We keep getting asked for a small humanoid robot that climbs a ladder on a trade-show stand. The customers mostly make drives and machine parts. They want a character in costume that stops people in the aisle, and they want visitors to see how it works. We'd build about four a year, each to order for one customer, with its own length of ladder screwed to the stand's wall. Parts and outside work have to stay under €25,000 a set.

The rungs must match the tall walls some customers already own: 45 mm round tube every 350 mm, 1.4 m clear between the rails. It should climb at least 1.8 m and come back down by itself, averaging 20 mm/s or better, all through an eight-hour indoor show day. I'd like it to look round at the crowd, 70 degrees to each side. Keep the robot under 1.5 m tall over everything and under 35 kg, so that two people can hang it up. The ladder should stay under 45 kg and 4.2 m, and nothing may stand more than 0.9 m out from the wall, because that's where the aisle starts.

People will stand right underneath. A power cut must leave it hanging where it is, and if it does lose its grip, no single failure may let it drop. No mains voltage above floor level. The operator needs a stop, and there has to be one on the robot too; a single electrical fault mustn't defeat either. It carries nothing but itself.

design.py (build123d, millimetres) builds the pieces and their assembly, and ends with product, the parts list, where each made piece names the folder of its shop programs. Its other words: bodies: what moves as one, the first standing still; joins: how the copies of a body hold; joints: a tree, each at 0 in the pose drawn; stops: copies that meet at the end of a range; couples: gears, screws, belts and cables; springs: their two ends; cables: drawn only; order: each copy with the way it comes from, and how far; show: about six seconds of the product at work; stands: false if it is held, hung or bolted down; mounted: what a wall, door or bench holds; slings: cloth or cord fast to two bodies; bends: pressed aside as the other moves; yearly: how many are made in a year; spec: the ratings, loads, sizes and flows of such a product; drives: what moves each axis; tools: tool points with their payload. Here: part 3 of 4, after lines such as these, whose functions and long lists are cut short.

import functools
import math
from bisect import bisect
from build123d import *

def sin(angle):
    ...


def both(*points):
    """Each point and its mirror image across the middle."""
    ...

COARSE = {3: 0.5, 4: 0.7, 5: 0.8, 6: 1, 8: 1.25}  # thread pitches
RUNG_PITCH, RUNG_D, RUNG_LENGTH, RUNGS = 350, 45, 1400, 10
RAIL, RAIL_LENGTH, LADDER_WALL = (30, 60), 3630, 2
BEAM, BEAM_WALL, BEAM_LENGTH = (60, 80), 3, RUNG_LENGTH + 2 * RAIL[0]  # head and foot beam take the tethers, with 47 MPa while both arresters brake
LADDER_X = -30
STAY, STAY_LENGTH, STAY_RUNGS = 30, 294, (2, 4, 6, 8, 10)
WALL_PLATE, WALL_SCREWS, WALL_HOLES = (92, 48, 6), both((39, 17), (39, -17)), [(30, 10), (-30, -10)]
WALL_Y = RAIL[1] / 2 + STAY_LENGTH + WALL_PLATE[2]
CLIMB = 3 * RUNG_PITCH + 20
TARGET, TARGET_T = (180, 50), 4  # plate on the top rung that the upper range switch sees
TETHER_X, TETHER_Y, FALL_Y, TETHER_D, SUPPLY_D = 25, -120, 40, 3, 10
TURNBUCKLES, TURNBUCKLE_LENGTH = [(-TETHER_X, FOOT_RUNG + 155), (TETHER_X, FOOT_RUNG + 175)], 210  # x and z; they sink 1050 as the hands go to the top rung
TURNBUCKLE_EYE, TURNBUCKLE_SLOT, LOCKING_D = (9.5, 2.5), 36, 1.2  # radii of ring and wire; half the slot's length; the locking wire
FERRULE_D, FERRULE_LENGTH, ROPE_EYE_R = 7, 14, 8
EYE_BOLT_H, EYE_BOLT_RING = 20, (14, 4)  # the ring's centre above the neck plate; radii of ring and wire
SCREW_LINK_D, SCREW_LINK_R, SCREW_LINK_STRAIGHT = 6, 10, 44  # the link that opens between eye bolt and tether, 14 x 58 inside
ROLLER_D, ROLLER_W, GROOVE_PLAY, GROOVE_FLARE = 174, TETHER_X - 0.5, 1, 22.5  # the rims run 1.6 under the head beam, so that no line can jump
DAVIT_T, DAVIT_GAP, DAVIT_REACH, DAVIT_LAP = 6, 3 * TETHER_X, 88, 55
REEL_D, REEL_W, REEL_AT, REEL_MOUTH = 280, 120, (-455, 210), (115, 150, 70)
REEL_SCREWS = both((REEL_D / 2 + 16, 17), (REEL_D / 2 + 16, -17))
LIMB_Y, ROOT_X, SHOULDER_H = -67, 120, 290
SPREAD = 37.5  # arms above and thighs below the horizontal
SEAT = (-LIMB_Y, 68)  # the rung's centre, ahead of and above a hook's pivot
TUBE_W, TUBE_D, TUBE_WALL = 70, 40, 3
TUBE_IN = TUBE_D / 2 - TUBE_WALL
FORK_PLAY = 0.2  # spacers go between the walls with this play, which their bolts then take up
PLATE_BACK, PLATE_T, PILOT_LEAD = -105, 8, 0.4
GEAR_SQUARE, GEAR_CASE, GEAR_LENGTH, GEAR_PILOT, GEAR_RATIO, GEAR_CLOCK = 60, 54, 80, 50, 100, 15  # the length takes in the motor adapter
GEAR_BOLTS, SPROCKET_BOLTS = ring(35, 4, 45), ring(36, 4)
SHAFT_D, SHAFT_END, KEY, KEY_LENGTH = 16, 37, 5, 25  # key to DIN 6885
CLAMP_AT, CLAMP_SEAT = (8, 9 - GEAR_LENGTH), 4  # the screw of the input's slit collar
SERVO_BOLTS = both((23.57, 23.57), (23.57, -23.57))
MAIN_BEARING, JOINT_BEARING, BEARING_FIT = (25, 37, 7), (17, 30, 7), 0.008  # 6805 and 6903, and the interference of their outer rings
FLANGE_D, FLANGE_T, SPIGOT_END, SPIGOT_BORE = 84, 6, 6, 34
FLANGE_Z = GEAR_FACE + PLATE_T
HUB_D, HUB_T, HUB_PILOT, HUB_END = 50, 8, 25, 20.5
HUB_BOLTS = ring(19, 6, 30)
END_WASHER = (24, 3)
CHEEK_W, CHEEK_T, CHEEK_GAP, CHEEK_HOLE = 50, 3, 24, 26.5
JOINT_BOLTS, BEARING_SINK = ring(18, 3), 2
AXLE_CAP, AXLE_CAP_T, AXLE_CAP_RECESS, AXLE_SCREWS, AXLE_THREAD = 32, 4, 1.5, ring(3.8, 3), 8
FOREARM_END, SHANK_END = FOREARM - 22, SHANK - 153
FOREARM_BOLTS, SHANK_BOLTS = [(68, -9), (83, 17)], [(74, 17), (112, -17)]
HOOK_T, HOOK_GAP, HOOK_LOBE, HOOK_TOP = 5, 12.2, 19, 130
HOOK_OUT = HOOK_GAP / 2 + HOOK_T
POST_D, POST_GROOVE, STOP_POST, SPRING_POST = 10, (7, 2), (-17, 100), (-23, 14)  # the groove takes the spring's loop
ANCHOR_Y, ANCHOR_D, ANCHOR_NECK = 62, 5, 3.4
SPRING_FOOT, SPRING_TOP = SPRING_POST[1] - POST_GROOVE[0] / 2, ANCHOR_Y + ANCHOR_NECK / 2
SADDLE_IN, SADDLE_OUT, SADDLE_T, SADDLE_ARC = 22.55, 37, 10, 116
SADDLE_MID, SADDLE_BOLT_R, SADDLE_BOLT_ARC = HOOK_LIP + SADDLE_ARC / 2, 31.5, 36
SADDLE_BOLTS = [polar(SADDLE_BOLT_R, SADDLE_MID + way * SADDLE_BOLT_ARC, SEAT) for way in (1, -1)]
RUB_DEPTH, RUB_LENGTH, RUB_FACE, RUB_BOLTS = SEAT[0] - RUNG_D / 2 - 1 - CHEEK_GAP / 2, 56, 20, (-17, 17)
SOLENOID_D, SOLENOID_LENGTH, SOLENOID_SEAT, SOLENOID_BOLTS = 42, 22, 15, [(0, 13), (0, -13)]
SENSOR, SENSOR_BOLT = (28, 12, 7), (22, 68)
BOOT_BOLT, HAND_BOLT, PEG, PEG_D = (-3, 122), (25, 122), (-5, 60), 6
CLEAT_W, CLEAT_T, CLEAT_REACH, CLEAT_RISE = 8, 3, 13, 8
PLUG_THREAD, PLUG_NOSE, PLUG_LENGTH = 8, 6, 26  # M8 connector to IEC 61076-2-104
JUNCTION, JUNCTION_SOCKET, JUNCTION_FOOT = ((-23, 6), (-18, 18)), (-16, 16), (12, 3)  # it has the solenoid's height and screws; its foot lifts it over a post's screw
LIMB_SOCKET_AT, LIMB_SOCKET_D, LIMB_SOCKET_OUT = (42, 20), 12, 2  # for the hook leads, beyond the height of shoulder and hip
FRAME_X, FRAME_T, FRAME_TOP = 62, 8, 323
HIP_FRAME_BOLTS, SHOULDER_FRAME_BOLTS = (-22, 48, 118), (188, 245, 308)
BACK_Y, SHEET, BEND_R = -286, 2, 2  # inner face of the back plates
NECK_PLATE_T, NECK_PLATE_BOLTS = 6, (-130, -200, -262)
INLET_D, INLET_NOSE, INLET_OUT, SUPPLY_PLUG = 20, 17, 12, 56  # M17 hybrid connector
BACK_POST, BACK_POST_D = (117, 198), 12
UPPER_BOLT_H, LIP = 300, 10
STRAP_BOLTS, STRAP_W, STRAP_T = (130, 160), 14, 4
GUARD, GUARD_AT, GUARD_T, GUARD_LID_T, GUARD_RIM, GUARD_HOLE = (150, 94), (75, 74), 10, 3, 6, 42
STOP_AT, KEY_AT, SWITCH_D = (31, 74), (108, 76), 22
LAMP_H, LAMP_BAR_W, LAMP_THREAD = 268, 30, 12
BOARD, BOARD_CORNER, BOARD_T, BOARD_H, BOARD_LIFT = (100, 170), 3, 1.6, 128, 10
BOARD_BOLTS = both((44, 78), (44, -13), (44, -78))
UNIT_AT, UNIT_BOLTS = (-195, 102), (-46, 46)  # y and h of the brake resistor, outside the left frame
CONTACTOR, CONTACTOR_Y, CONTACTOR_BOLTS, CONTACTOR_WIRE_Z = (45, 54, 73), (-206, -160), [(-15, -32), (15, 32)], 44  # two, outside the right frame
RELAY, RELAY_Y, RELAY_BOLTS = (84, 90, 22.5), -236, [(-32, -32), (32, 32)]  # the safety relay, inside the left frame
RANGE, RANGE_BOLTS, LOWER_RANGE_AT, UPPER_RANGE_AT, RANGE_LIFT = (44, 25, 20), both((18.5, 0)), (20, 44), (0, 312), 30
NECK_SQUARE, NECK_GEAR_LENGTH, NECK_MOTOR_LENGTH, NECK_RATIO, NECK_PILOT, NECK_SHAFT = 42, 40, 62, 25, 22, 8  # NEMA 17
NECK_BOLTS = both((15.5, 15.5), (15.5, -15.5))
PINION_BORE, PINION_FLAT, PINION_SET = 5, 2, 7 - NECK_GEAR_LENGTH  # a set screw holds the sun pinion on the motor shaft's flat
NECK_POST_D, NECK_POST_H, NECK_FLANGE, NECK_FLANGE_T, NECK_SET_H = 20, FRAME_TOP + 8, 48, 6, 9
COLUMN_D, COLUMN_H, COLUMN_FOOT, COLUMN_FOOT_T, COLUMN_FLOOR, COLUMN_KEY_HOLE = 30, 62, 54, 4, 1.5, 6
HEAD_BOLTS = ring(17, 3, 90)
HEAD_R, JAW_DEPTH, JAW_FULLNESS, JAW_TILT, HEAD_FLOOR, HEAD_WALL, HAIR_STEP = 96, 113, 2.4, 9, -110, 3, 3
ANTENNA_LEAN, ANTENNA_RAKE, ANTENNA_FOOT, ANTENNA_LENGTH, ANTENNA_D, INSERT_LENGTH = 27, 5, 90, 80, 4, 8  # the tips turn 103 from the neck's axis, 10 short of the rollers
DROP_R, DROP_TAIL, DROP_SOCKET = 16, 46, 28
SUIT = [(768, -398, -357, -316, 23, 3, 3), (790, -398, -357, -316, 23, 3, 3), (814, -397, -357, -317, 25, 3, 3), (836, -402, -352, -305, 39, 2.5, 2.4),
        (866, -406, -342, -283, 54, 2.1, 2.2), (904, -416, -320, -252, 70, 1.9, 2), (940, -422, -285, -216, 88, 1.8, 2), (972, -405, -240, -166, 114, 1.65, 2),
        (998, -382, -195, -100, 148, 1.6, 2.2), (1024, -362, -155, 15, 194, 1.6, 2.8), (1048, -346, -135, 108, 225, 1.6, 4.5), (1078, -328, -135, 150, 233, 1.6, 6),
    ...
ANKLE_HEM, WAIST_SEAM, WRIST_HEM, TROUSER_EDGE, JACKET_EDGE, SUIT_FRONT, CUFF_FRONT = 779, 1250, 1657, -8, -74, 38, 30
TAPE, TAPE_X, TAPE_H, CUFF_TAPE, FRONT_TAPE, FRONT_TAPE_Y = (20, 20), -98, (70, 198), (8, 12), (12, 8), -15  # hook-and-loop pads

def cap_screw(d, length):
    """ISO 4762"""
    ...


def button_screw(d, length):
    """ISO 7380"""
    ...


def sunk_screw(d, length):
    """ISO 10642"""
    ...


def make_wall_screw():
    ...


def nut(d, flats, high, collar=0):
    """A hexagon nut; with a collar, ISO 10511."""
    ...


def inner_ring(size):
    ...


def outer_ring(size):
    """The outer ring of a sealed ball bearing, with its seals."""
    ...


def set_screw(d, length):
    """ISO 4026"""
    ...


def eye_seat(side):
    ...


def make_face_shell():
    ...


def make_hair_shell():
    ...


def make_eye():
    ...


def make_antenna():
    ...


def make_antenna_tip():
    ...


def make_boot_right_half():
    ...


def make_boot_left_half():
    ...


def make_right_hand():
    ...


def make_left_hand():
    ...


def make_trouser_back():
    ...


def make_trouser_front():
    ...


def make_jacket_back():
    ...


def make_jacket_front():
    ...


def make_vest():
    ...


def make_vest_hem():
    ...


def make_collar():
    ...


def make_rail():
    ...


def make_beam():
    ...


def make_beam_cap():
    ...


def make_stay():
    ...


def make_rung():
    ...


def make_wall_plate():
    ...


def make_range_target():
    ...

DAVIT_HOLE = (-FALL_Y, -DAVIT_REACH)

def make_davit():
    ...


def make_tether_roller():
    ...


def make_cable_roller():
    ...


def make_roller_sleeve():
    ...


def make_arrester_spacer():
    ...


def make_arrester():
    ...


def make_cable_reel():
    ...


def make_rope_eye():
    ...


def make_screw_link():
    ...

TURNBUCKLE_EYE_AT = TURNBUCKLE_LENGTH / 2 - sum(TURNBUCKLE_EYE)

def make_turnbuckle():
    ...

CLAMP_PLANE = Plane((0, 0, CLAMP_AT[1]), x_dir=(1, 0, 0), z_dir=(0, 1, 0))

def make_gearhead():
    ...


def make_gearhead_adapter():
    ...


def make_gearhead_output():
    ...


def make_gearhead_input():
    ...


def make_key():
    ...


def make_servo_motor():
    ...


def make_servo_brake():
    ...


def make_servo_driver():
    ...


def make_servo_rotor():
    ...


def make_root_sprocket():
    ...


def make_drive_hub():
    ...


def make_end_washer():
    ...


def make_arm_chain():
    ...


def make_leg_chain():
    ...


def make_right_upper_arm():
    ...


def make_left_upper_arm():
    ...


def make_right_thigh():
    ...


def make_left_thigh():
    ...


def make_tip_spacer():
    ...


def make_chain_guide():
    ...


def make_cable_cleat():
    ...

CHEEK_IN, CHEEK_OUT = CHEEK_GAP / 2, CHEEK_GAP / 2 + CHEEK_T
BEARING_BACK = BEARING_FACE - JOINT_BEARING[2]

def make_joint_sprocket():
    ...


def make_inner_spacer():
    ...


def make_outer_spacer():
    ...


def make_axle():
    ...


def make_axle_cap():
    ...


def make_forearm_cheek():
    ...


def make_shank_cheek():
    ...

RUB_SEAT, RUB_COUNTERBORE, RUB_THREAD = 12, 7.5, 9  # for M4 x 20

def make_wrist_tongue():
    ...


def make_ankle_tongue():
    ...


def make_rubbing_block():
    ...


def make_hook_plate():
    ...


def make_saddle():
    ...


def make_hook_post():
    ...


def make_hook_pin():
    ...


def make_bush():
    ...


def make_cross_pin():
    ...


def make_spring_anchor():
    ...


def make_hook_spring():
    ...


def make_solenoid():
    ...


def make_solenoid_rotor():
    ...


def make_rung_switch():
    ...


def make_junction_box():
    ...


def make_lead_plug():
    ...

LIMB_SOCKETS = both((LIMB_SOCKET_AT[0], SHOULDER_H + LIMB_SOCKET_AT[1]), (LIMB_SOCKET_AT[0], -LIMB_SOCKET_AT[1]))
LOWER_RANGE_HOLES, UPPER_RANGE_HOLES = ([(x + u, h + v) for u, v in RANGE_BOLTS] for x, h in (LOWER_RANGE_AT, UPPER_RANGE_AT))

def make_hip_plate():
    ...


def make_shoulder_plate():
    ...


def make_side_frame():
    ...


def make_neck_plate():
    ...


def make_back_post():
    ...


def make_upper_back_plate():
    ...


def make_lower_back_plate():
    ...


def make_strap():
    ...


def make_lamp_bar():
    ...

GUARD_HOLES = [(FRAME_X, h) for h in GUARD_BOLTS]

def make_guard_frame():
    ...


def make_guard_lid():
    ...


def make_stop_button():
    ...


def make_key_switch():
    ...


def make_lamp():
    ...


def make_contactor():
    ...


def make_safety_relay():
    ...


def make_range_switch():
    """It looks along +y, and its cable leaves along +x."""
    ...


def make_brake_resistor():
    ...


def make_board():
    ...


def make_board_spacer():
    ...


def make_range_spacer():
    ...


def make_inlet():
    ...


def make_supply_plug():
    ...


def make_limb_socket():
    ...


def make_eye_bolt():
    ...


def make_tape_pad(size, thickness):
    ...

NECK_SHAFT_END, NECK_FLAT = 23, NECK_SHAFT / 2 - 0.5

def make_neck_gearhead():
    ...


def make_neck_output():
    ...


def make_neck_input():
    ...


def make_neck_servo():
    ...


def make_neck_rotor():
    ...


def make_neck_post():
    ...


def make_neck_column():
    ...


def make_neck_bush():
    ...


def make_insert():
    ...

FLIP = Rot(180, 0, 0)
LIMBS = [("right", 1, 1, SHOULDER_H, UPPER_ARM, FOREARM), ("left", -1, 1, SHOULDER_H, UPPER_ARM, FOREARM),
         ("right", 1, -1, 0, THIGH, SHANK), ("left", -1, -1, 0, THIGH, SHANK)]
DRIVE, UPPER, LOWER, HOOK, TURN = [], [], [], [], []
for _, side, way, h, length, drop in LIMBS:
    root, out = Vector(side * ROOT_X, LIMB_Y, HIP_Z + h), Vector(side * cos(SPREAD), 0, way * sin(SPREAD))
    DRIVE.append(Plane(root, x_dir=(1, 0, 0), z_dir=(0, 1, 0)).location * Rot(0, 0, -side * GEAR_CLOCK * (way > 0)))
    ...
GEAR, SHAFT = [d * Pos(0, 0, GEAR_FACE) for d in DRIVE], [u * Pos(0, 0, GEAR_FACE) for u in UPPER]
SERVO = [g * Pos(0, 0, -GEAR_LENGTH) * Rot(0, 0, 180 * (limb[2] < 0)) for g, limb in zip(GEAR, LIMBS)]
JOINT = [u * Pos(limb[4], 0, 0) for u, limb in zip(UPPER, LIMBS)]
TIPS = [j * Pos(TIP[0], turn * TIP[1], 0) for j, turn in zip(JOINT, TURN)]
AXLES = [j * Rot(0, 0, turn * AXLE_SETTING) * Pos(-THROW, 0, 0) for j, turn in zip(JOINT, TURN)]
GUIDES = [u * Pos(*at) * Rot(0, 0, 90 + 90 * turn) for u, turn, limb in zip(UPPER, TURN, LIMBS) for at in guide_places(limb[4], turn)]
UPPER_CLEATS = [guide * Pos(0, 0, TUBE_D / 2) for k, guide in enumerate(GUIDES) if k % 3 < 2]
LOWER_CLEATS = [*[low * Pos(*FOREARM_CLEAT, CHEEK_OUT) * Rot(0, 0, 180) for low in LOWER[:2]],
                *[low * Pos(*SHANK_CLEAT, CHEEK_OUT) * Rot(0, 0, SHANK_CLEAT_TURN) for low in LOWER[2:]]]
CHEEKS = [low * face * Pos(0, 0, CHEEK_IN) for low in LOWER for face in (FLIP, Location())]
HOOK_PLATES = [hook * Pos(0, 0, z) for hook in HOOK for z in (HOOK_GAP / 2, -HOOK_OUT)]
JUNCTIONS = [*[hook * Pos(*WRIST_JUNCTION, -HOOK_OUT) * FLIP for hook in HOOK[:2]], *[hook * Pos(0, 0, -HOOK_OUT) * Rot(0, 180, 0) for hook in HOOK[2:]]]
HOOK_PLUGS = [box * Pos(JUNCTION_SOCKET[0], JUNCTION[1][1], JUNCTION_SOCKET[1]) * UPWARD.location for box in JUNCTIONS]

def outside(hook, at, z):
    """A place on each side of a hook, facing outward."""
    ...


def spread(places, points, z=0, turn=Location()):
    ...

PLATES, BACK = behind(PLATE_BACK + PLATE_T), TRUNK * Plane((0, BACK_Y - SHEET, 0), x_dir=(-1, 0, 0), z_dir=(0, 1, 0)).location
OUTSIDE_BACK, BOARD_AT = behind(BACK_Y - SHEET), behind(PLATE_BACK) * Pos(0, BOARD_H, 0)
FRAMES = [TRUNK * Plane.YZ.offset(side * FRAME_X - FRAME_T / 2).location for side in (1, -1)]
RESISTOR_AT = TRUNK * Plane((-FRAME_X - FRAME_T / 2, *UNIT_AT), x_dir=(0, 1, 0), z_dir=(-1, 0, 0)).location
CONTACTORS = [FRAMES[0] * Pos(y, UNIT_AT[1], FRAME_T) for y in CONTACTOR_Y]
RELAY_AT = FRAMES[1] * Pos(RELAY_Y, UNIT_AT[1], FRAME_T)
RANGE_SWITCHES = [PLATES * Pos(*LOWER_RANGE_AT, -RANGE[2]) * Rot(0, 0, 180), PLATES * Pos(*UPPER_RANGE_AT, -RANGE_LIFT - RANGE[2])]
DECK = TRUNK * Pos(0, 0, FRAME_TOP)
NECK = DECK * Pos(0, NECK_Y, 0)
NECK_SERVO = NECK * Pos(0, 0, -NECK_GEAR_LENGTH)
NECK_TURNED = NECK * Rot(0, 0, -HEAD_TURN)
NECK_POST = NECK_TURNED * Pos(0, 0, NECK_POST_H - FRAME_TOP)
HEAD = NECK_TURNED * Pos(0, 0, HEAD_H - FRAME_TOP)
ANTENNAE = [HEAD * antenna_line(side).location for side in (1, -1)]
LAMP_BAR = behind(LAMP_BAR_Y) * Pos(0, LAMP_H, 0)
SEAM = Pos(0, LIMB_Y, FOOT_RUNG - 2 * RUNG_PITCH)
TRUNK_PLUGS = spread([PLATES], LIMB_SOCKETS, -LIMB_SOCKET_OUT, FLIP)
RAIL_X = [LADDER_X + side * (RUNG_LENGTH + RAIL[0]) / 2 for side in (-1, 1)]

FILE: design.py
STAYS = [Plane((x, RAIL[1] / 2, k * RUNG_PITCH), x_dir=(1, 0, 0), z_dir=(0, 1, 0)).location for k in STAY_RUNGS for x in RAIL_X]
TOP = Pos(0, 0, BEAM[1] + RAIL_LENGTH) * Plane.YZ.location  # the faces of the head and foot beam that look at each other
FOOT = Pos(0, 0, BEAM[1]) * FLIP * Plane.YZ.location
BEAMS = [place * Pos(0, BEAM[1] / 2, LADDER_X) for place in (TOP, FOOT)]
BOLTS = spread([TOP, FOOT], [DAVIT_HOLE])
ARRESTERS = [BOLTS[1] * Pos(0, 0, x) * Rot(0, 0, 180) for x, _ in TURNBUCKLES]
REEL = Plane.XZ.offset(-WALL_Y).location * Pos(*REEL_AT)
WALL_FACES = [place * Pos(0, 0, STAY_LENGTH) for place in STAYS]
ROPE_EYE_AT = TURNBUCKLE_EYE_AT + TURNBUCKLE_EYE[0] - TURNBUCKLE_EYE[1] - TETHER_D / 2 + ROPE_EYE_R  # it hangs in the turnbuckle's eye
BUCKLE_EYES = [place for x, z in TURNBUCKLES for place in outside(Pos(x, FALL_Y, z), (0, 0), ROPE_EYE_AT)]
SCREW_LINK_HALF = SCREW_LINK_STRAIGHT / 2 + SCREW_LINK_R - SCREW_LINK_D / 2  # half its length inside
SCREW_LINK_H = NECK_PLATE_T + EYE_BOLT_H + EYE_BOLT_RING[0] - EYE_BOLT_RING[1] + SCREW_LINK_HALF  # it is drawn up against the eye bolt's ring
SCREW_LINKS = [DECK * Pos(side * TETHER_X, TETHER_Y, SCREW_LINK_H) * Rot(0, 0, 90 - 90 * side) for side in (1, -1)]
TETHER_EYES = [link * Pos(0, 0, SCREW_LINK_HALF - TETHER_D / 2 + ROPE_EYE_R) for link in SCREW_LINKS]
TAPE_T = BACK_Y - SHEET - LIMB_Y + max(row[4] for row in SUIT)
CUFF_T, FRONT_CUFF_T = SUIT[0][4] - CHEEK_OUT, CUFF_FRONT - CHEEK_OUT - 1
CUFFS = [FOREARM_END - 10, SHANK_END - 10]


if __name__ == "__main__":
    assembly = Compound(children=[
        *[Pos(x, 0, BEAM[1]) * make_rail() for x in RAIL_X],  # Rail
        *[place * Pos(0, 0, -BEAM_LENGTH / 2) * make_beam() for place in BEAMS],  # Beam
        *[place * make_beam_cap() for beam in BEAMS for place in outside(beam, (0, 0), BEAM_LENGTH / 2)],  # Beam cap
        *[Pos(LADDER_X - RUNG_LENGTH / 2, 0, (k + 1) * RUNG_PITCH) * Rot(0, 90, 0) * make_rung() for k in range(RUNGS)],  # Rung
        Pos(0, 0, RUNGS * RUNG_PITCH - TARGET_T / 2) * make_range_target(),  # Range target-1
        *[place * make_stay() for place in STAYS],  # Stay
        *[place * make_wall_plate() for place in WALL_FACES],  # Wall plate
        *[place * make_wall_screw() for place in spread(WALL_FACES, WALL_SCREWS, 0, FLIP)],  # Wall screw
        *[place * Pos(0, 0, z) * make_davit() for place in (TOP, FOOT) for z in (DAVIT_GAP / 2, -DAVIT_GAP / 2 - DAVIT_T)],  # Davit
        BOLTS[0] * Pos(0, 0, -DAVIT_GAP / 2) * make_roller_sleeve(),  # Roller sleeve-1
        *[BOLTS[0] * Pos(0, 0, x - ROLLER_W / 2) * make_tether_roller() for x, _ in TURNBUCKLES],  # Tether roller
        BOLTS[0] * Pos(0, 0, -ROLLER_W / 2) * make_cable_roller(),  # Cable roller-1
        *[place * make_arrester() for place in ARRESTERS],  # Fall arrester
        BOLTS[1] * Pos(0, 0, -TETHER_X / 2) * make_arrester_spacer(),  # Arrester spacer-1
        *[place * Pos(0, 0, DAVIT_GAP / 2 + DAVIT_T) * cap_screw(8, 100) for place in BOLTS],  # Roller bolt
        *[place * Pos(0, 0, -DAVIT_GAP / 2 - DAVIT_T) * FLIP * nut(8, 13, 6.8, 2.4) for place in BOLTS],  # Roller nut
        REEL * make_cable_reel(),  # Cable reel-1
        *[place * make_wall_screw() for place in spread([REEL], REEL_SCREWS, WALL_PLATE[2])],  # Reel screw
        *[place * make_rope_eye() for place in BUCKLE_EYES + TETHER_EYES],  # Rope eye
        *[place * make_screw_link() for place in SCREW_LINKS],  # Screw link
        *[Pos(x, FALL_Y, z) * make_turnbuckle() for x, z in TURNBUCKLES],  # Turnbuckle
        PLATES * make_hip_plate(),  # Hip plate-1
        PLATES * make_shoulder_plate(),  # Shoulder plate-1
        *[place * make_side_frame() for place in FRAMES],  # Side frame
        *[place * button_screw(4, 16) for place in spread([PLATES], both(*[(FRAME_X, h) for h in HIP_FRAME_BOLTS + SHOULDER_FRAME_BOLTS], BACK_POST), 0, FLIP)],  # Frame screw
        *[place * make_back_post() for place in spread([PLATES], both(BACK_POST), PLATE_T)],  # Back post
        DECK * make_neck_plate(),  # Neck plate-1
        *[place * button_screw(4, 16) for place in spread([DECK], both(*[(FRAME_X, y) for y in NECK_PLATE_BOLTS]), NECK_PLATE_T)],  # Neck plate screw
        *[place * make_eye_bolt() for place in spread([DECK], both((TETHER_X, TETHER_Y)), NECK_PLATE_T)],  # Eye bolt
        *[place * nut(8, 13, 6.8, 2.4) for place in spread([DECK], both((TETHER_X, TETHER_Y)), 0, FLIP)],  # Eye nut
        DECK * Pos(0, TETHER_Y, 0) * FLIP * make_inlet(),  # Inlet-1
        DECK * Pos(0, TETHER_Y, NECK_PLATE_T) * make_supply_plug(),  # Supply plug-1
        *[place * make_limb_socket() for place in spread([PLATES], LIMB_SOCKETS, PLATE_T)],  # Limb socket
        *[place * make_lead_plug() for place in TRUNK_PLUGS + HOOK_PLUGS],  # Lead plug
        *[place * make_board_spacer() for place in spread([BOARD_AT], BOARD_BOLTS)],  # Board spacer
        BOARD_AT * Pos(0, 0, BOARD_LIFT) * make_board(),  # Board-1
        *[place * button_screw(3, 6) for place in spread([BOARD_AT], BOARD_BOLTS, BOARD_LIFT + BOARD_T)],  # Board screw
        *[place * make_contactor() for place in CONTACTORS],  # Contactor
        RESISTOR_AT * make_brake_resistor(),  # Brake resistor-1
        *[place * cap_screw(4, 10) for place in spread(CONTACTORS, CONTACTOR_BOLTS, 3) + spread([RESISTOR_AT], [(x, 0) for x in UNIT_BOLTS], 3)],  # Unit screw
        RELAY_AT * make_safety_relay(),  # Safety relay-1
        *[place * cap_screw(4, 14) for place in spread([RELAY_AT], RELAY_BOLTS, -FRAME_T, FLIP)],  # Relay screw
        *[place * make_range_spacer() for place in spread([PLATES], UPPER_RANGE_HOLES, 0, FLIP)],  # Range spacer
        *[place * make_range_switch() for place in RANGE_SWITCHES],  # Range switch
        *[place * cap_screw(3, 25) for place in spread(RANGE_SWITCHES, RANGE_BOLTS, 0, FLIP)],  # Range screw
        LAMP_BAR * make_lamp_bar(),  # Lamp bar-1
        LAMP_BAR * Pos(0, 0, SHEET) * make_lamp(),  # Lamp-1
        LAMP_BAR * FLIP * nut(LAMP_THREAD, 18, 6),  # Lamp nut-1
        *[place * button_screw(4, 10) for place in spread([LAMP_BAR], both((FRAME_X, 0)), SHEET)],  # Lamp bar screw
        BACK * make_upper_back_plate(),  # Upper back plate-1
        BACK * make_lower_back_plate(),  # Lower back plate-1
        *[place * make_strap() for place in spread([OUTSIDE_BACK], both((BACK_POST[0], 0)), -SHEET - STRAP_T)],  # Strap
        *[place * button_screw(4, 6) for place in spread([OUTSIDE_BACK], both(*[(BACK_POST[0], h) for h in STRAP_BOLTS]))],  # Strap screw
        *[place * button_screw(4, 12) for place in spread([OUTSIDE_BACK], [*both(BACK_POST, (FRAME_X, UPPER_BOLT_H)), *[(-x, h) for x, h in GUARD_HOLES]])],  # Back screw
        OUTSIDE_BACK * make_guard_frame(),  # Guard frame-1
        OUTSIDE_BACK * Pos(0, 0, GUARD_T) * make_guard_lid(),  # Guard lid-1
        *[place * button_screw(4, 25) for place in spread([OUTSIDE_BACK], GUARD_HOLES, GUARD_T + GUARD_LID_T)],  # Guard screw
        OUTSIDE_BACK * Pos(*STOP_AT) * make_stop_button(),  # Stop button-1
        OUTSIDE_BACK * Pos(*KEY_AT) * make_key_switch(),  # Key switch-1
        *[place * nut(SWITCH_D, 25, 4) for place in spread([OUTSIDE_BACK], (STOP_AT, KEY_AT), -SHEET, FLIP)],  # Switch nut
        *[place * make_gearhead() for place in GEAR],  # Gearhead
        *[place * make_gearhead_adapter() for place in GEAR],  # Gearhead adapter
        *[place * make_gearhead_output() for place in SHAFT],  # Gearhead output
        *[place * make_gearhead_input() for place in GEAR],  # Gearhead input
        *[place * CLAMP_PLANE.location * Pos(CLAMP_AT[0], 0, CLAMP_SEAT) * cap_screw(4, 10) for place in GEAR],  # Clamp screw
        *[place * make_key() for place in SHAFT],  # Key
        *[place * make_servo_motor() for place in SERVO],  # Servo motor
        *[place * make_servo_brake() for place in SERVO],  # Servo brake
        *[place * make_servo_driver() for place in SERVO],  # Servo driver
        *[place * make_servo_rotor() for place in SERVO],  # Servo rotor
        *[place * cap_screw(4, 12) for place in spread(SERVO, SERVO_BOLTS, -5, FLIP)],  # Servo screw
        *[place * make_root_sprocket() for place in DRIVE],  # Root sprocket
        *[place * sunk_screw(5, 16) for place in spread(DRIVE, GEAR_BOLTS, FLANGE_Z)],  # Gearhead screw
        *[place * cap_screw(5, 14) for place in spread(GEAR, SPROCKET_BOLTS, 0, FLIP)],  # Sprocket screw
        *[place * Pos(0, 0, SPIGOT_END - MAIN_BEARING[2]) * outer_ring(MAIN_BEARING) for place in DRIVE],  # Main bearing outer
        *[place * Pos(0, 0, SPIGOT_END - MAIN_BEARING[2]) * inner_ring(MAIN_BEARING) for place in DRIVE],  # Main bearing inner
        UPPER[0] * make_right_upper_arm(),  # Right upper arm-1
        UPPER[1] * make_left_upper_arm(),  # Left upper arm-1
        UPPER[2] * make_right_thigh(),  # Right thigh-1
        UPPER[3] * make_left_thigh(),  # Left thigh-1
        *[place * make_drive_hub() for place in UPPER],  # Drive hub
        *[place * button_screw(5, 10) for place in spread(UPPER, HUB_BOLTS, TUBE_D / 2)],  # Hub screw
        *[place * Pos(0, 0, HUB_END) * make_end_washer() for place in UPPER],  # End washer
        *[place * Pos(0, 0, HUB_END + END_WASHER[1]) * cap_screw(5, 35) for place in UPPER],  # End screw
        *[place * make_arm_chain() for place in UPPER[:2]],  # Arm chain
        *[place * make_leg_chain() for place in UPPER[2:]],  # Leg chain
        *[place * Pos(0, 0, FORK_PLAY / 2 - TUBE_IN) * make_chain_guide() for place in GUIDES],  # Chain guide
        *[place * Pos(0, 0, -TUBE_D / 2) * FLIP * cap_screw(3, 50) for place in GUIDES],  # Guide screw
        *[place * Pos(0, 0, TUBE_D / 2 + CLEAT_T * (k % 3 < 2)) * nut(3, 5.5, 2.4, 1.6) for k, place in enumerate(GUIDES)],  # Guide nut
        *[place * make_cable_cleat() for place in UPPER_CLEATS + LOWER_CLEATS],  # Cable cleat
        *[place * Pos(0, 0, CLEAT_T) * button_screw(3, 10) for place in LOWER_CLEATS],  # Cleat screw
        *[place * Pos(0, 0, FORK_PLAY / 2 - TUBE_IN) * make_tip_spacer() for place in TIPS],  # Tip spacer
        *[place * Pos(0, 0, -TUBE_D / 2) * FLIP * cap_screw(5, 50) for place in TIPS],  # Tip bolt
        *[place * Pos(0, 0, TUBE_D / 2) * nut(5, 8, 4.7, 1.5) for place in TIPS],  # Tip nut
        *[place * make_axle() for place in AXLES],  # Axle
        *[place * Pos(0, 0, -TUBE_D / 2) * FLIP * make_axle_cap() for place in AXLES],  # Axle cap
        *[place * button_screw(3, 10) for place in spread(AXLES, AXLE_SCREWS, -TUBE_D / 2 - AXLE_CAP_T, FLIP)],  # Axle screw
        *[place * Pos(0, 0, -BEARING_BACK) * make_inner_spacer() for place in JOINT],  # Inner spacer

        *[place * Pos(0, 0, -BEARING_SINK) * make_outer_spacer() for place in CHEEKS],  # Outer spacer
        *[place * Pos(0, 0, BEARING_BACK - CHEEK_IN) * inner_ring(JOINT_BEARING) for place in CHEEKS],  # Joint bearing inner
        *[place * Pos(0, 0, BEARING_BACK - CHEEK_IN) * outer_ring(JOINT_BEARING) for place in CHEEKS],  # Joint bearing outer
        *[place * make_joint_sprocket() for place in LOWER],  # Joint sprocket
        *[place * make_forearm_cheek() for place in CHEEKS[:4]],  # Forearm cheek
        *[place * make_shank_cheek() for place in CHEEKS[4:]],  # Shank cheek
        *[place * sunk_screw(3, 8) for place in spread(CHEEKS[:4], JOINT_BOLTS + FOREARM_BOLTS, CHEEK_T) + spread(CHEEKS[4:], JOINT_BOLTS + SHANK_BOLTS, CHEEK_T)],  # Cheek screw
        *[place * make_wrist_tongue() for place in HOOK[:2]],  # Wrist tongue
        *[place * make_ankle_tongue() for place in HOOK[2:]],  # Ankle tongue
        *[place * Pos(CHEEK_IN, SEAT[1], 0) * make_rubbing_block() for place in HOOK],  # Rubbing block
        *[place * cap_screw(4, 20) for place in spread(HOOK, [(CHEEK_IN + RUB_SEAT, SEAT[1] + y) for y in RUB_BOLTS], 0, Rot(0, 90, 0))],  # Block screw
        *[place * make_hook_pin() for place in HOOK],  # Hook pin
        *[place * Pos(-CHEEK_IN, 0, 0) * Rot(0, 90, 0) * make_cross_pin() for place in HOOK],  # Cross pin
        *[place * Pos(-CHEEK_IN, ANCHOR_Y, 0) * Rot(0, -90, 0) * make_spring_anchor() for place in HOOK],  # Spring anchor
        *[place * Pos(SPRING_POST[0], SPRING_FOOT, 0) * Rot(-90, 0, 0) * make_hook_spring() for place in HOOK],  # Hook spring
        *[place * make_hook_plate() for place in HOOK_PLATES],  # Hook plate
        *[place * make_bush() for hook in HOOK for place in outside(hook, (0, 0), HOOK_GAP / 2)],  # Bush
        *[place * make_hook_post() for place in spread(HOOK, (STOP_POST, SPRING_POST), -HOOK_GAP / 2)],  # Hook post
        *[place * button_screw(4, 10) for hook in HOOK for at in (STOP_POST, SPRING_POST) for place in outside(hook, at, HOOK_OUT)],  # Post screw
        *[hook * Pos(*SEAT, z) * Rot(0, 0, SADDLE_MID) * make_saddle() for hook in HOOK for z in (HOOK_OUT, -HOOK_OUT - SADDLE_T)],  # Saddle
        *[place * button_screw(4, 14) for hook in HOOK for at in SADDLE_BOLTS for place in outside(hook, at, HOOK_OUT + SADDLE_T)],  # Saddle screw
        *[place * Pos(0, 0, HOOK_OUT) * make_solenoid() for place in HOOK],  # Solenoid
        *[place * Pos(0, 0, HOOK_OUT) * make_solenoid_rotor() for place in HOOK],  # Solenoid rotor
        *[place * cap_screw(3, 20) for place in spread(HOOK, SOLENOID_BOLTS, HOOK_OUT + SOLENOID_SEAT)],  # Solenoid screw
        *[place * make_junction_box() for place in JUNCTIONS],  # Junction box
        *[place * cap_screw(3, 20) for place in spread(JUNCTIONS, SOLENOID_BOLTS, SOLENOID_SEAT)],  # Junction screw
        *[place * make_rung_switch() for place in spread(HOOK, [SENSOR_BOLT], HOOK_OUT)],  # Rung switch
        *[place * button_screw(3, 12) for place in spread(HOOK, [SENSOR_BOLT], HOOK_OUT + SENSOR[2])],  # Rung switch screw
        HOOK[0] * make_right_hand(),  # Right hand-1
        HOOK[1] * make_left_hand(),  # Left hand-1
        *[place * make_boot_right_half() for place in HOOK[2:]],  # Boot right half
        *[place * make_boot_left_half() for place in HOOK[2:]],  # Boot left half
        *[place * cap_screw(4, 10) for hook, at in zip(HOOK, (HAND_BOLT, HAND_BOLT, BOOT_BOLT, BOOT_BOLT)) for place in outside(hook, at, HOOK_OUT + 5)],  # Shell screw
        NECK * make_neck_gearhead(),  # Neck gearhead-1
        NECK_TURNED * make_neck_output(),  # Neck output-1
        NECK * make_neck_input(),  # Neck input-1
        NECK_SERVO * make_neck_servo(),  # Neck servo-1
        NECK_SERVO * make_neck_rotor(),  # Neck rotor-1
        NECK * Pos(0, -PINION_FLAT - 3, PINION_SET) * Rot(90, 0, 0) * set_screw(3, 3),  # Pinion set screw-1
        *[place * cap_screw(3, 50) for place in spread([NECK_SERVO], NECK_BOLTS, -44, FLIP)],  # Neck servo screw
        NECK * Pos(0, 0, NECK_PLATE_T) * make_neck_column(),  # Neck column-1
        NECK * Pos(0, 0, NECK_PLATE_T + COLUMN_H) * make_neck_bush(),  # Neck bush-1
        *[place * button_screw(3, 16) for place in spread([NECK], NECK_BOLTS, NECK_PLATE_T + COLUMN_FOOT_T)],  # Neck gearhead screw
        NECK_POST * make_neck_post(),  # Neck post-1
        NECK_POST * Pos(0, -NECK_FLAT - 6, NECK_SET_H) * Rot(90, 0, 0) * set_screw(5, 6),  # Neck set screw-1
        HEAD * make_face_shell(),  # Face shell-1
        *[place * cap_screw(4, 14) for place in spread([HEAD], HEAD_BOLTS, HEAD_FLOOR + 8)],  # Head screw
        HEAD * make_hair_shell(),  # Hair shell-1
        *[HEAD * eye_seat(side).location * make_eye() for side in (1, -1)],  # Eye
        *[place * Pos(0, 0, ANTENNA_FOOT + INSERT_LENGTH) * make_insert() for place in ANTENNAE],  # Insert
        *[place * Pos(0, 0, ANTENNA_FOOT) * make_antenna() for place in ANTENNAE],  # Antenna
        *[place * Pos(0, 0, ANTENNA_FOOT + ANTENNA_LENGTH - DROP_SOCKET) * make_antenna_tip() for place in ANTENNAE],  # Antenna tip
        NECK * Pos(0, 0, NECK_PLATE_T) * make_collar(),  # Collar-1
        *[place * make_tape_pad(TAPE, TAPE_T) for place in spread([OUTSIDE_BACK], [(TAPE_X, h) for h in TAPE_H])],  # Back tape
        *[place * Pos(end, 0, CHEEK_T) * make_tape_pad(CUFF_TAPE, CUFF_T) for place, end in zip(CHEEKS[2::4], CUFFS)],  # Cuff tape
        *[place * Pos(end - 2, FRONT_TAPE_Y, CHEEK_T) * make_tape_pad(FRONT_TAPE, FRONT_CUFF_T) for place, end in zip(CHEEKS[3::4], CUFFS)],  # Front cuff tape
        SEAM * make_trouser_back(),  # Trouser back-1
        SEAM * make_trouser_front(),  # Trouser front-1
        SEAM * make_jacket_back(),  # Jacket back-1
        SEAM * make_jacket_front(),  # Jacket front-1
        SEAM * make_vest(),  # Vest-1
        SEAM * make_vest_hem(),  # Vest hem-1
    ])


# ======== The product
def made(folder, material, finish, **more):
    return {"folder": folder, "material": material, "finish": finish, **more}


def thread(male, d, a, b, pitch=None):
    return {"male": male, "d": d, "pitch": pitch or COARSE[d], "from": list(a), "to": list(b)}


def tappings(d, points, z0, z1, pitch=None):
    return [thread(False, d, (x, y, z0), (x, y, z1), pitch) for x, y in points]


def unit(name, finish, grams, *threads, material="steel"):
    return {"bought": name, "finish": finish, "material": material, "grams": grams, **({"threads": list(threads)} if threads else {})}


PLATE, TUBE, BENT, POM, STAINLESS = "aluminium 6061-T6", "aluminium 6063-T6", "aluminium 5052-H32", "acetal (POM)", "stainless steel 303"
BRIGHT, SILVER, TEAL, STEEL = "aluminium", "#8f8d88 fabric", "#1c6a62 plastic", "stainless steel"
GEARHEAD = "planetary gearbox 60 mm, 100:1, 50 N m rated, 16 mm keyed shaft"
SERVO_NAME = "integrated servo motor 24 V 3.4 A, NEMA 23, 0.6 N m rated, 1.2 peak, with multi-turn absolute encoder, driver and 1 N m power-off brake"
NECK_GEARHEAD = "planetary gearbox 42 mm, 25:1, 5 N m rated"
NECK_SERVO_NAME = "integrated servo motor 24 V 1.5 A, NEMA 17, 0.25 N m rated, 0.45 peak, with multi-turn absolute encoder and driver"
SOLENOID = "rotary solenoid 24 V 2.5 A, 35 degrees, 0.25 N m at 25 % duty, 0.12 continuous at 1.25 A, with end-of-stroke switch and 80 C thermal cut-out"
PIECES = {
    "Rail": made("rail", TUBE, "#9a9fa0 paint"), "Rung": made("rung", TUBE, "#9a9fa0 paint"),
    "Stay": made("stay", TUBE, "#9a9fa0 paint"), "Wall plate": made("wall_plate", PLATE, "#9a9fa0 paint"),
    "Davit": made("davit", PLATE, "#9a9fa0 paint"), "Tether roller": made("tether_roller", POM, "white plastic"),
    "Beam": made("beam", TUBE, "#9a9fa0 paint"), "Cable roller": made("cable_roller", POM, "white plastic"),
    "Roller sleeve": made("roller_sleeve", "stainless steel 304", STEEL), "Arrester spacer": made("arrester_spacer", "stainless steel 304", STEEL),
    "Range target": made("range_target", PLATE, "#9a9fa0 paint"),
    "Beam cap": unit("ribbed tube plug 80 x 60", "grey plastic", 22, material="HDPE"),
    "Fall arrester": unit("retractable load arrester for 40 kg, 3 m of 3 mm wire rope, centrifugal pawls that lock at 0.5 m/s, 0.6 kN brake", "dark grey paint", 1200, material="aluminium"),
    "Cable reel": unit("spring cable reel for 8 m of 10 mm cable, slip rings 2 x 25 A and 4 signals", "dark grey paint", 5500),
    "Rope eye": unit("thimble eye with ferrule, on 3 mm wire rope", STEEL, 5, material="stainless steel 316"),
    "Screw link": unit("wide-mouth screw link 6 mm, working load 380 kg", STEEL, 45, material="stainless steel 316"),
    "Turnbuckle": unit("turnbuckle M6, eye and eye", STEEL, 95, material="stainless steel 316"),
    "Hip plate": made("hip_plate", PLATE, BRIGHT, threads=tappings(LIMB_SOCKET_D, LIMB_SOCKETS[2:], 0, PLATE_T, 1.5)),
    "Shoulder plate": made("shoulder_plate", PLATE, BRIGHT, threads=tappings(LIMB_SOCKET_D, LIMB_SOCKETS[:2], 0, PLATE_T, 1.5)),
    "Side frame": made("side_frame", PLATE, BRIGHT), "Back post": made("back_post", PLATE, BRIGHT),
    "Neck plate": made("neck_plate", PLATE, BRIGHT, threads=tappings(INLET_D, [(0, TETHER_Y)], 0, NECK_PLATE_T, 1.5)),
    "Upper back plate": made("upper_back_plate", BENT, BRIGHT), "Lower back plate": made("lower_back_plate", BENT, BRIGHT),
    "Strap": made("strap", PLATE, BRIGHT), "Lamp bar": made("lamp_bar", BENT, BRIGHT),
    "Guard frame": made("guard_frame", "acrylic", "clear"), "Guard lid": made("guard_lid", "acrylic", "clear"),
    "Board": made("board", "FR4", "green plastic"),
    **{name: unit(f"hexagon spacer M3 x {length}, male and female", "brass", length / 5, thread(True, 3, (0, 0, 0), (0, 0, -6)), *tappings(3, [(0, 0)], length, length - 7), material="brass")
       for name, length in (("Board spacer", BOARD_LIFT), ("Range spacer", RANGE_LIFT))},
    "Contactor": unit("safety contactor 24 V DC 22 A with mirror contact", "#d8d6cc plastic", 300, material="PA6"),
    "Safety relay": unit("two-channel safety relay 24 V 2.5 W, with cross-short detection, monitored reset and two outputs of 6 A", "dark grey plastic", 180,
                         *tappings(4, RELAY_BOLTS, 0, 9), material="PA6"),
    "Range switch": unit("laser range switch 24 V 1 W, class 1, 0.1 to 4 m, with PNP limit output and 0 to 10 V output", "dark grey plastic", 35, material="PBT-GF30"),
    "Brake resistor": unit("regeneration clamp 27 V with 50 W resistor", BRIGHT, 210, material="aluminium"),
    "Lamp": unit("LED panel lamp 24 V 0.5 W, blue, 44 square", "#2f7dff plastic", 22, thread(True, LAMP_THREAD, (0, 0, 0), (0, 0, -9), 1), material="PC"),
    "Stop button": unit("latching palm stop button 40 mm for a 22 mm hole, 24 V 3 A, two break contacts", "#a8281e plastic", 70, thread(True, SWITCH_D, (0, 0, 0), (0, 0, -16), 1), material="PC"),
    "Key switch": unit("key switch 22 mm, 24 V 3 A", "chrome", 60, thread(True, SWITCH_D, (0, 0, 0), (0, 0, -16), 1), material="zinc"),
    "Switch nut": unit("panel nut M22 x 1", "chrome", 6, *tappings(SWITCH_D, [(0, 0)], 0, 4, 1), material="brass"),
    "Eye bolt": unit("eye bolt M8 x 17, forged, 140 kg", STEEL, 55, thread(True, 8, (0, 0, 0), (0, 0, -17))),
    "Inlet": unit("M17 hybrid panel connector, 2 x 20 A and 4 signals, with pigtails", "chrome", 35, thread(True, INLET_D, (0, 0, 0), (0, 0, -NECK_PLATE_T), 1.5),
                  thread(True, INLET_NOSE, (0, 0, -NECK_PLATE_T - 2), (0, 0, -NECK_PLATE_T - INLET_OUT), 1), material="brass"),
    "Supply plug": unit("M17 hybrid plug with cable clamp, 2 x 20 A and 4 signals", "chrome", 60, *tappings(INLET_NOSE, [(0, 0)], 2, INLET_OUT, 1), material="brass"),
    "Limb socket": unit("M8 panel connector, 5 poles, 3 A, with pigtail", "chrome", 12, thread(True, LIMB_SOCKET_D, (0, 0, 0), (0, 0, -PLATE_T - LIMB_SOCKET_OUT), 1.5),
                        *tappings(PLUG_THREAD, [(0, 0)], -PLATE_T - LIMB_SOCKET_OUT, PLUG_NOSE + 1 - PLATE_T - LIMB_SOCKET_OUT, 1), material="brass"),
    "Lead plug": unit("M8 plug, 5 poles, 3 A, moulded on its lead", "black plastic", 5, thread(True, PLUG_THREAD, (0, 0, 0), (0, 0, -PLUG_NOSE), 1), material="PA6"),
    "Junction box": unit("terminal box with M8 connector, 5 poles, 3 A", "dark grey plastic", 20,
                         thread(False, PLUG_THREAD, *[(JUNCTION_SOCKET[0], JUNCTION[1][1] - y, JUNCTION_SOCKET[1]) for y in (0, PLUG_NOSE + 1)], 1), material="PBT-GF30"),
    "Gearhead": unit(GEARHEAD, "#b7a68b paint", 810, *tappings(5, GEAR_BOLTS, 0, -10)),
    "Gearhead adapter": unit(GEARHEAD, "black paint", 190, *tappings(4, SERVO_BOLTS, -GEAR_LENGTH, 10 - GEAR_LENGTH), material="aluminium"),
    "Gearhead output": unit(GEARHEAD, "steel", 370, *tappings(5, [(0, 0)], SHAFT_END, SHAFT_END - 14)),
    "Gearhead input": unit(GEARHEAD, "steel", 40, thread(False, 4, (CLAMP_AT[0], -0.5, CLAMP_AT[1]), (CLAMP_AT[0], -8, CLAMP_AT[1]))),
    "Key": unit("parallel key DIN 6885 A 5 x 5 x 25", "steel", 4),
    "Servo motor": unit(SERVO_NAME, "black paint", 560), "Servo brake": unit(SERVO_NAME, "blackened steel", 280),
    "Servo driver": unit(SERVO_NAME, "#27409a paint", 110, material="aluminium"), "Servo rotor": unit(SERVO_NAME, "steel", 230),
    "Root sprocket": made("root_sprocket", "steel C45", "blackened steel"), "Joint sprocket": made("joint_sprocket", "steel C45", "blackened steel"),
    "Drive hub": made("drive_hub", "alloy steel 42CrMo4", "blackened steel"), "End washer": made("end_washer", "stainless steel 304", STEEL),
    "Right upper arm": made("right_upper_arm", PLATE, BRIGHT), "Left upper arm": made("left_upper_arm", PLATE, BRIGHT),
    "Right thigh": made("right_thigh", PLATE, BRIGHT), "Left thigh": made("left_thigh", PLATE, BRIGHT),
    "Arm chain": unit("roller chain ANSI 25-2, 108 links", "steel", 185), "Leg chain": unit("roller chain ANSI 25-2, 118 links", "steel", 202),
    "Cable cleat": unit("snap-in cable cleat for 4.5 mm cable, M3", "white plastic", 1, material="PA6"),
    "Chain guide": made("chain_guide", POM, "#c9ad7f plastic"), "Axle cap": made("axle_cap", STAINLESS, STEEL),
    "Tip spacer": made("tip_spacer", POM, "#c9ad7f plastic"), "Axle": made("axle", STAINLESS, STEEL),
    "Inner spacer": made("inner_spacer", STAINLESS, STEEL), "Outer spacer": made("outer_spacer", STAINLESS, STEEL),
    "Forearm cheek": made("forearm_cheek", PLATE, BRIGHT), "Shank cheek": made("shank_cheek", PLATE, BRIGHT),
    "Wrist tongue": made("wrist_tongue", PLATE, BRIGHT), "Ankle tongue": made("ankle_tongue", PLATE, BRIGHT),
    "Rubbing block": made("rubbing_block", POM, "white plastic"), "Saddle": made("saddle", POM, "white plastic"),
    "Hook plate": made("hook_plate", "aluminium 7075-T6", BRIGHT), "Hook post": made("hook_post", STAINLESS, STEEL), "Hook pin": made("hook_pin", STAINLESS, STEEL),
    "Hook spring": made("hook_spring", "stainless steel 304", STEEL),
    "Bush": unit("flanged polymer plain bush 10 x 12 x 6", "dark grey plastic", 1, material="PA6"),
    "Cross pin": unit("slotted spring pin ISO 8752 3 x 24", STEEL, 1),
    "Spring anchor": unit("spring anchor post M3 x 18", STEEL, 3, thread(True, 3, (0, 0, 0), (0, 0, -5))),
    "Solenoid": unit(SOLENOID, "zinc steel", 170), "Solenoid rotor": unit(SOLENOID, "steel", 27),
    "Rung switch": unit("inductive proximity switch, flat, 24 V, 4 mm on all metals (factor 1)", "dark grey plastic", 8, material="PBT-GF30"),
    "Right hand": made("right_hand", "PA12", "#b4b8b4 paint"), "Left hand": made("left_hand", "PA12", "#b4b8b4 paint"),
    "Boot right half": made("boot_right_half", "PA12", "#17181b paint"), "Boot left half": made("boot_left_half", "PA12", "#17181b paint"),
    "Neck gearhead": unit(NECK_GEARHEAD, "#b7a68b paint", 260, *tappings(3, NECK_BOLTS, 0, -8), *tappings(3, NECK_BOLTS, -NECK_GEAR_LENGTH, 8 - NECK_GEAR_LENGTH)),
    "Neck output": unit(NECK_GEARHEAD, "steel", 100), "Neck input": unit(NECK_GEARHEAD, "steel", 10, thread(False, 3, (0, -5.8, PINION_SET), (0, -PINION_BORE / 2, PINION_SET))),
    "Neck servo": unit(NECK_SERVO_NAME, "black paint", 360), "Neck rotor": unit(NECK_SERVO_NAME, "steel", 90),
    "Neck post": made("neck_post", PLATE, BRIGHT), "Neck column": made("neck_column", PLATE, BRIGHT),
    "Neck bush": unit("flanged polymer plain bush 20 x 23 x 11.5", "dark grey plastic", 2, material="PA6"),
    "Face shell": made("face_shell", "PA12", "#b9b9b6 paint"), "Hair shell": made("hair_shell", "PA12", "#101114 paint"),
    "Eye": made("eye", "resin", "black plastic"),
    "Antenna": made("antenna", "stainless steel 304", STEEL, threads=[thread(True, ANTENNA_D, (0, 0, 0), (0, 0, INSERT_LENGTH))]), "Antenna tip": made("antenna_tip", "resin", "white plastic"),
    "Collar": made("collar", "fabric", SILVER), "Vest": made("vest", "fabric", TEAL), "Vest hem": made("vest_hem", "fabric", TEAL),
    "Trouser back": made("trouser_back", "fabric", SILVER), "Trouser front": made("trouser_front", "fabric", SILVER),
    "Jacket back": made("jacket_back", "fabric", SILVER), "Jacket front": made("jacket_front", "fabric", SILVER),
    "Back tape": unit("padded hook-and-loop tape, 20 x 20", "dark grey fabric", 1, material="fabric"),
    "Cuff tape": unit("padded hook-and-loop tape, 8 x 12", "dark grey fabric", 1, material="fabric"),
    "Front cuff tape": unit("thickly padded hook-and-loop tape, 8 x 12", "dark grey fabric", 1, material="fabric"),
}
# Every screw in a tapped hole goes in with medium thread lock; the nuts on eyes and bolts have nylon inserts.
STANDARD = {
    "ISO4762 M8x100": ["Roller bolt"], "ISO7040 M8": ["Roller nut", "Eye nut"], "TAPPING 4.2x25": ["Wall screw", "Reel screw"], "ISO7380 M4x16": ["Frame screw", "Neck plate screw"],
    "ISO7380 M3x6": ["Board screw"], "ISO4762 M4x10": ["Unit screw", "Shell screw", "Clamp screw"], "ISO4035 M12x1": ["Lamp nut"],
    "ISO7380 M4x10": ["Lamp bar screw", "Post screw"], "ISO7380 M4x6": ["Strap screw"], "ISO7380 M4x12": ["Back screw"], "ISO7380 M4x25": ["Guard screw"],
    "ISO4762 M4x12": ["Servo screw"], "ISO10642 M5x16": ["Gearhead screw"], "ISO4762 M5x14": ["Sprocket screw"], "BEARING 6805": ["Main bearing outer", "Main bearing inner"],
    "ISO7380 M5x10": ["Hub screw"], "ISO4762 M5x35": ["End screw"], "ISO7380 M3x10": ["Cleat screw", "Axle screw"], "ISO4762 M5x50": ["Tip bolt"], "ISO7040 M5": ["Tip nut"],
    "ISO10511 M3": ["Guide nut"], "BEARING 6903": ["Joint bearing inner", "Joint bearing outer"], "ISO10642 M3x8": ["Cheek screw"], "ISO4762 M4x20": ["Block screw"],
    "ISO7380 M4x14": ["Saddle screw"], "ISO4762 M3x20": ["Solenoid screw", "Junction screw"], "ISO7380 M3x12": ["Rung switch screw"], "ISO7380 M3x16": ["Neck gearhead screw"],
    "ISO4762 M3x50": ["Neck servo screw", "Guide screw"], "ISO4026 M5x6": ["Neck set screw"], "ISO4026 M3x3": ["Pinion set screw"], "ISO4762 M4x14": ["Head screw", "Relay screw"],
    "ISO4762 M3x25": ["Range screw"], "INSERT M4x8": ["Insert"],
}
PIECES.update({name: {"bought": size} for size, names in STANDARD.items() for name in names})


def copies(name, count, group=0):
    """The copies of a piece that belong to one limb or place."""
    return [f"{name}-{group * count + k + 1}" for k in range(count)]


def at(place, x=0, y=0, z=0):
    return [round(v, 3) for v in (place * Pos(x, y, z)).position]


def toward(place, x=0, y=0, z=0):
    return [round(v, 6) for v in (place * Pos(x, y, z)).position - place.position]


def put(names, way=None, travel=60, **more):
    return {"put": [names] if isinstance(names, str) else names, **({"from": list(way), "travel": travel} if way else {}), **more}


def group(name, steps, way=None, travel=60, **more):
    return [{"group": name, "steps": steps}, put("@" + name, way, travel, **more)]


def stroke(i, rise):
    """The root joint's value that puts a limb's hook so much higher, measured on the trunk."""
    _, _, way, _, length, _ = LIMBS[i]
    return round(math.degrees(math.asin(way * sin(SPREAD) + rise / length)) - way * SPREAD, 2)


HOOK_LIFT = 20  # a hook that bears load is locked by its lip; lifted so far it lets go, and shuts over a rung that is 13 out of place
ROOT_SPEED = 40  # degrees a second
ARREST = 600  # newtons in each tether while its arrester brakes
RIGHT, LEFT, AHEAD, BEHIND, ABOVE, BELOW = (1, 0, 0), (-1, 0, 0), (0, 1, 0), (0, -1, 0), (0, 0, 1), (0, 0, -1)
TUBES = ["Right upper arm-1", "Left upper arm-1", "Right thigh-1", "Left thigh-1"]
TONGUES = copies("Wrist tongue", 2) + copies("Ankle tongue", 2)
CHAINS = copies("Arm chain", 2) + copies("Leg chain", 2)
SHELLS = [["Right hand-1"], ["Left hand-1"], ["Boot right half-1", "Boot left half-1"], ["Boot right half-2", "Boot left half-2"]]
bodies, joins, couples, drives, springs, stops = {"ladder": [], "trunk": []}, [], [], [], [], []
TETHER_TOP = BEAM[1] + RAIL_LENGTH - DAVIT_REACH
joints = [{"name": "climb", "type": "cord", "on": "ladder", "moves": "trunk", "at": [TETHER_X, TETHER_Y, TETHER_TOP], "axis": [0, 0, -1],
           "range": [-CLIMB, CLIMB], "holds_by": "load", "after": {}}]
for k, (x, _) in enumerate(TURNBUCKLES, 1):  # each tether's far end sinks as the robot rises, and its arrester winds the rope in
    bodies[f"tether end {k}"] = [f"Turnbuckle-{k}", *copies("Rope eye", 2, k - 1)]
    joins += [[eye, f"Turnbuckle-{k}", "linked"] for eye in copies("Rope eye", 2, k - 1)]
    joints.append({"name": f"tether {k}", "type": "cord", "on": "ladder", "moves": f"tether end {k}", "at": [x, FALL_Y, TETHER_TOP], "axis": [0, 0, -1], "range": [-CLIMB, CLIMB]})
    couples.append({"follows": f"tether {k}", "drive": "climb", "ratio": -1, "cable": True})
drive_steps, limb_steps = [], []
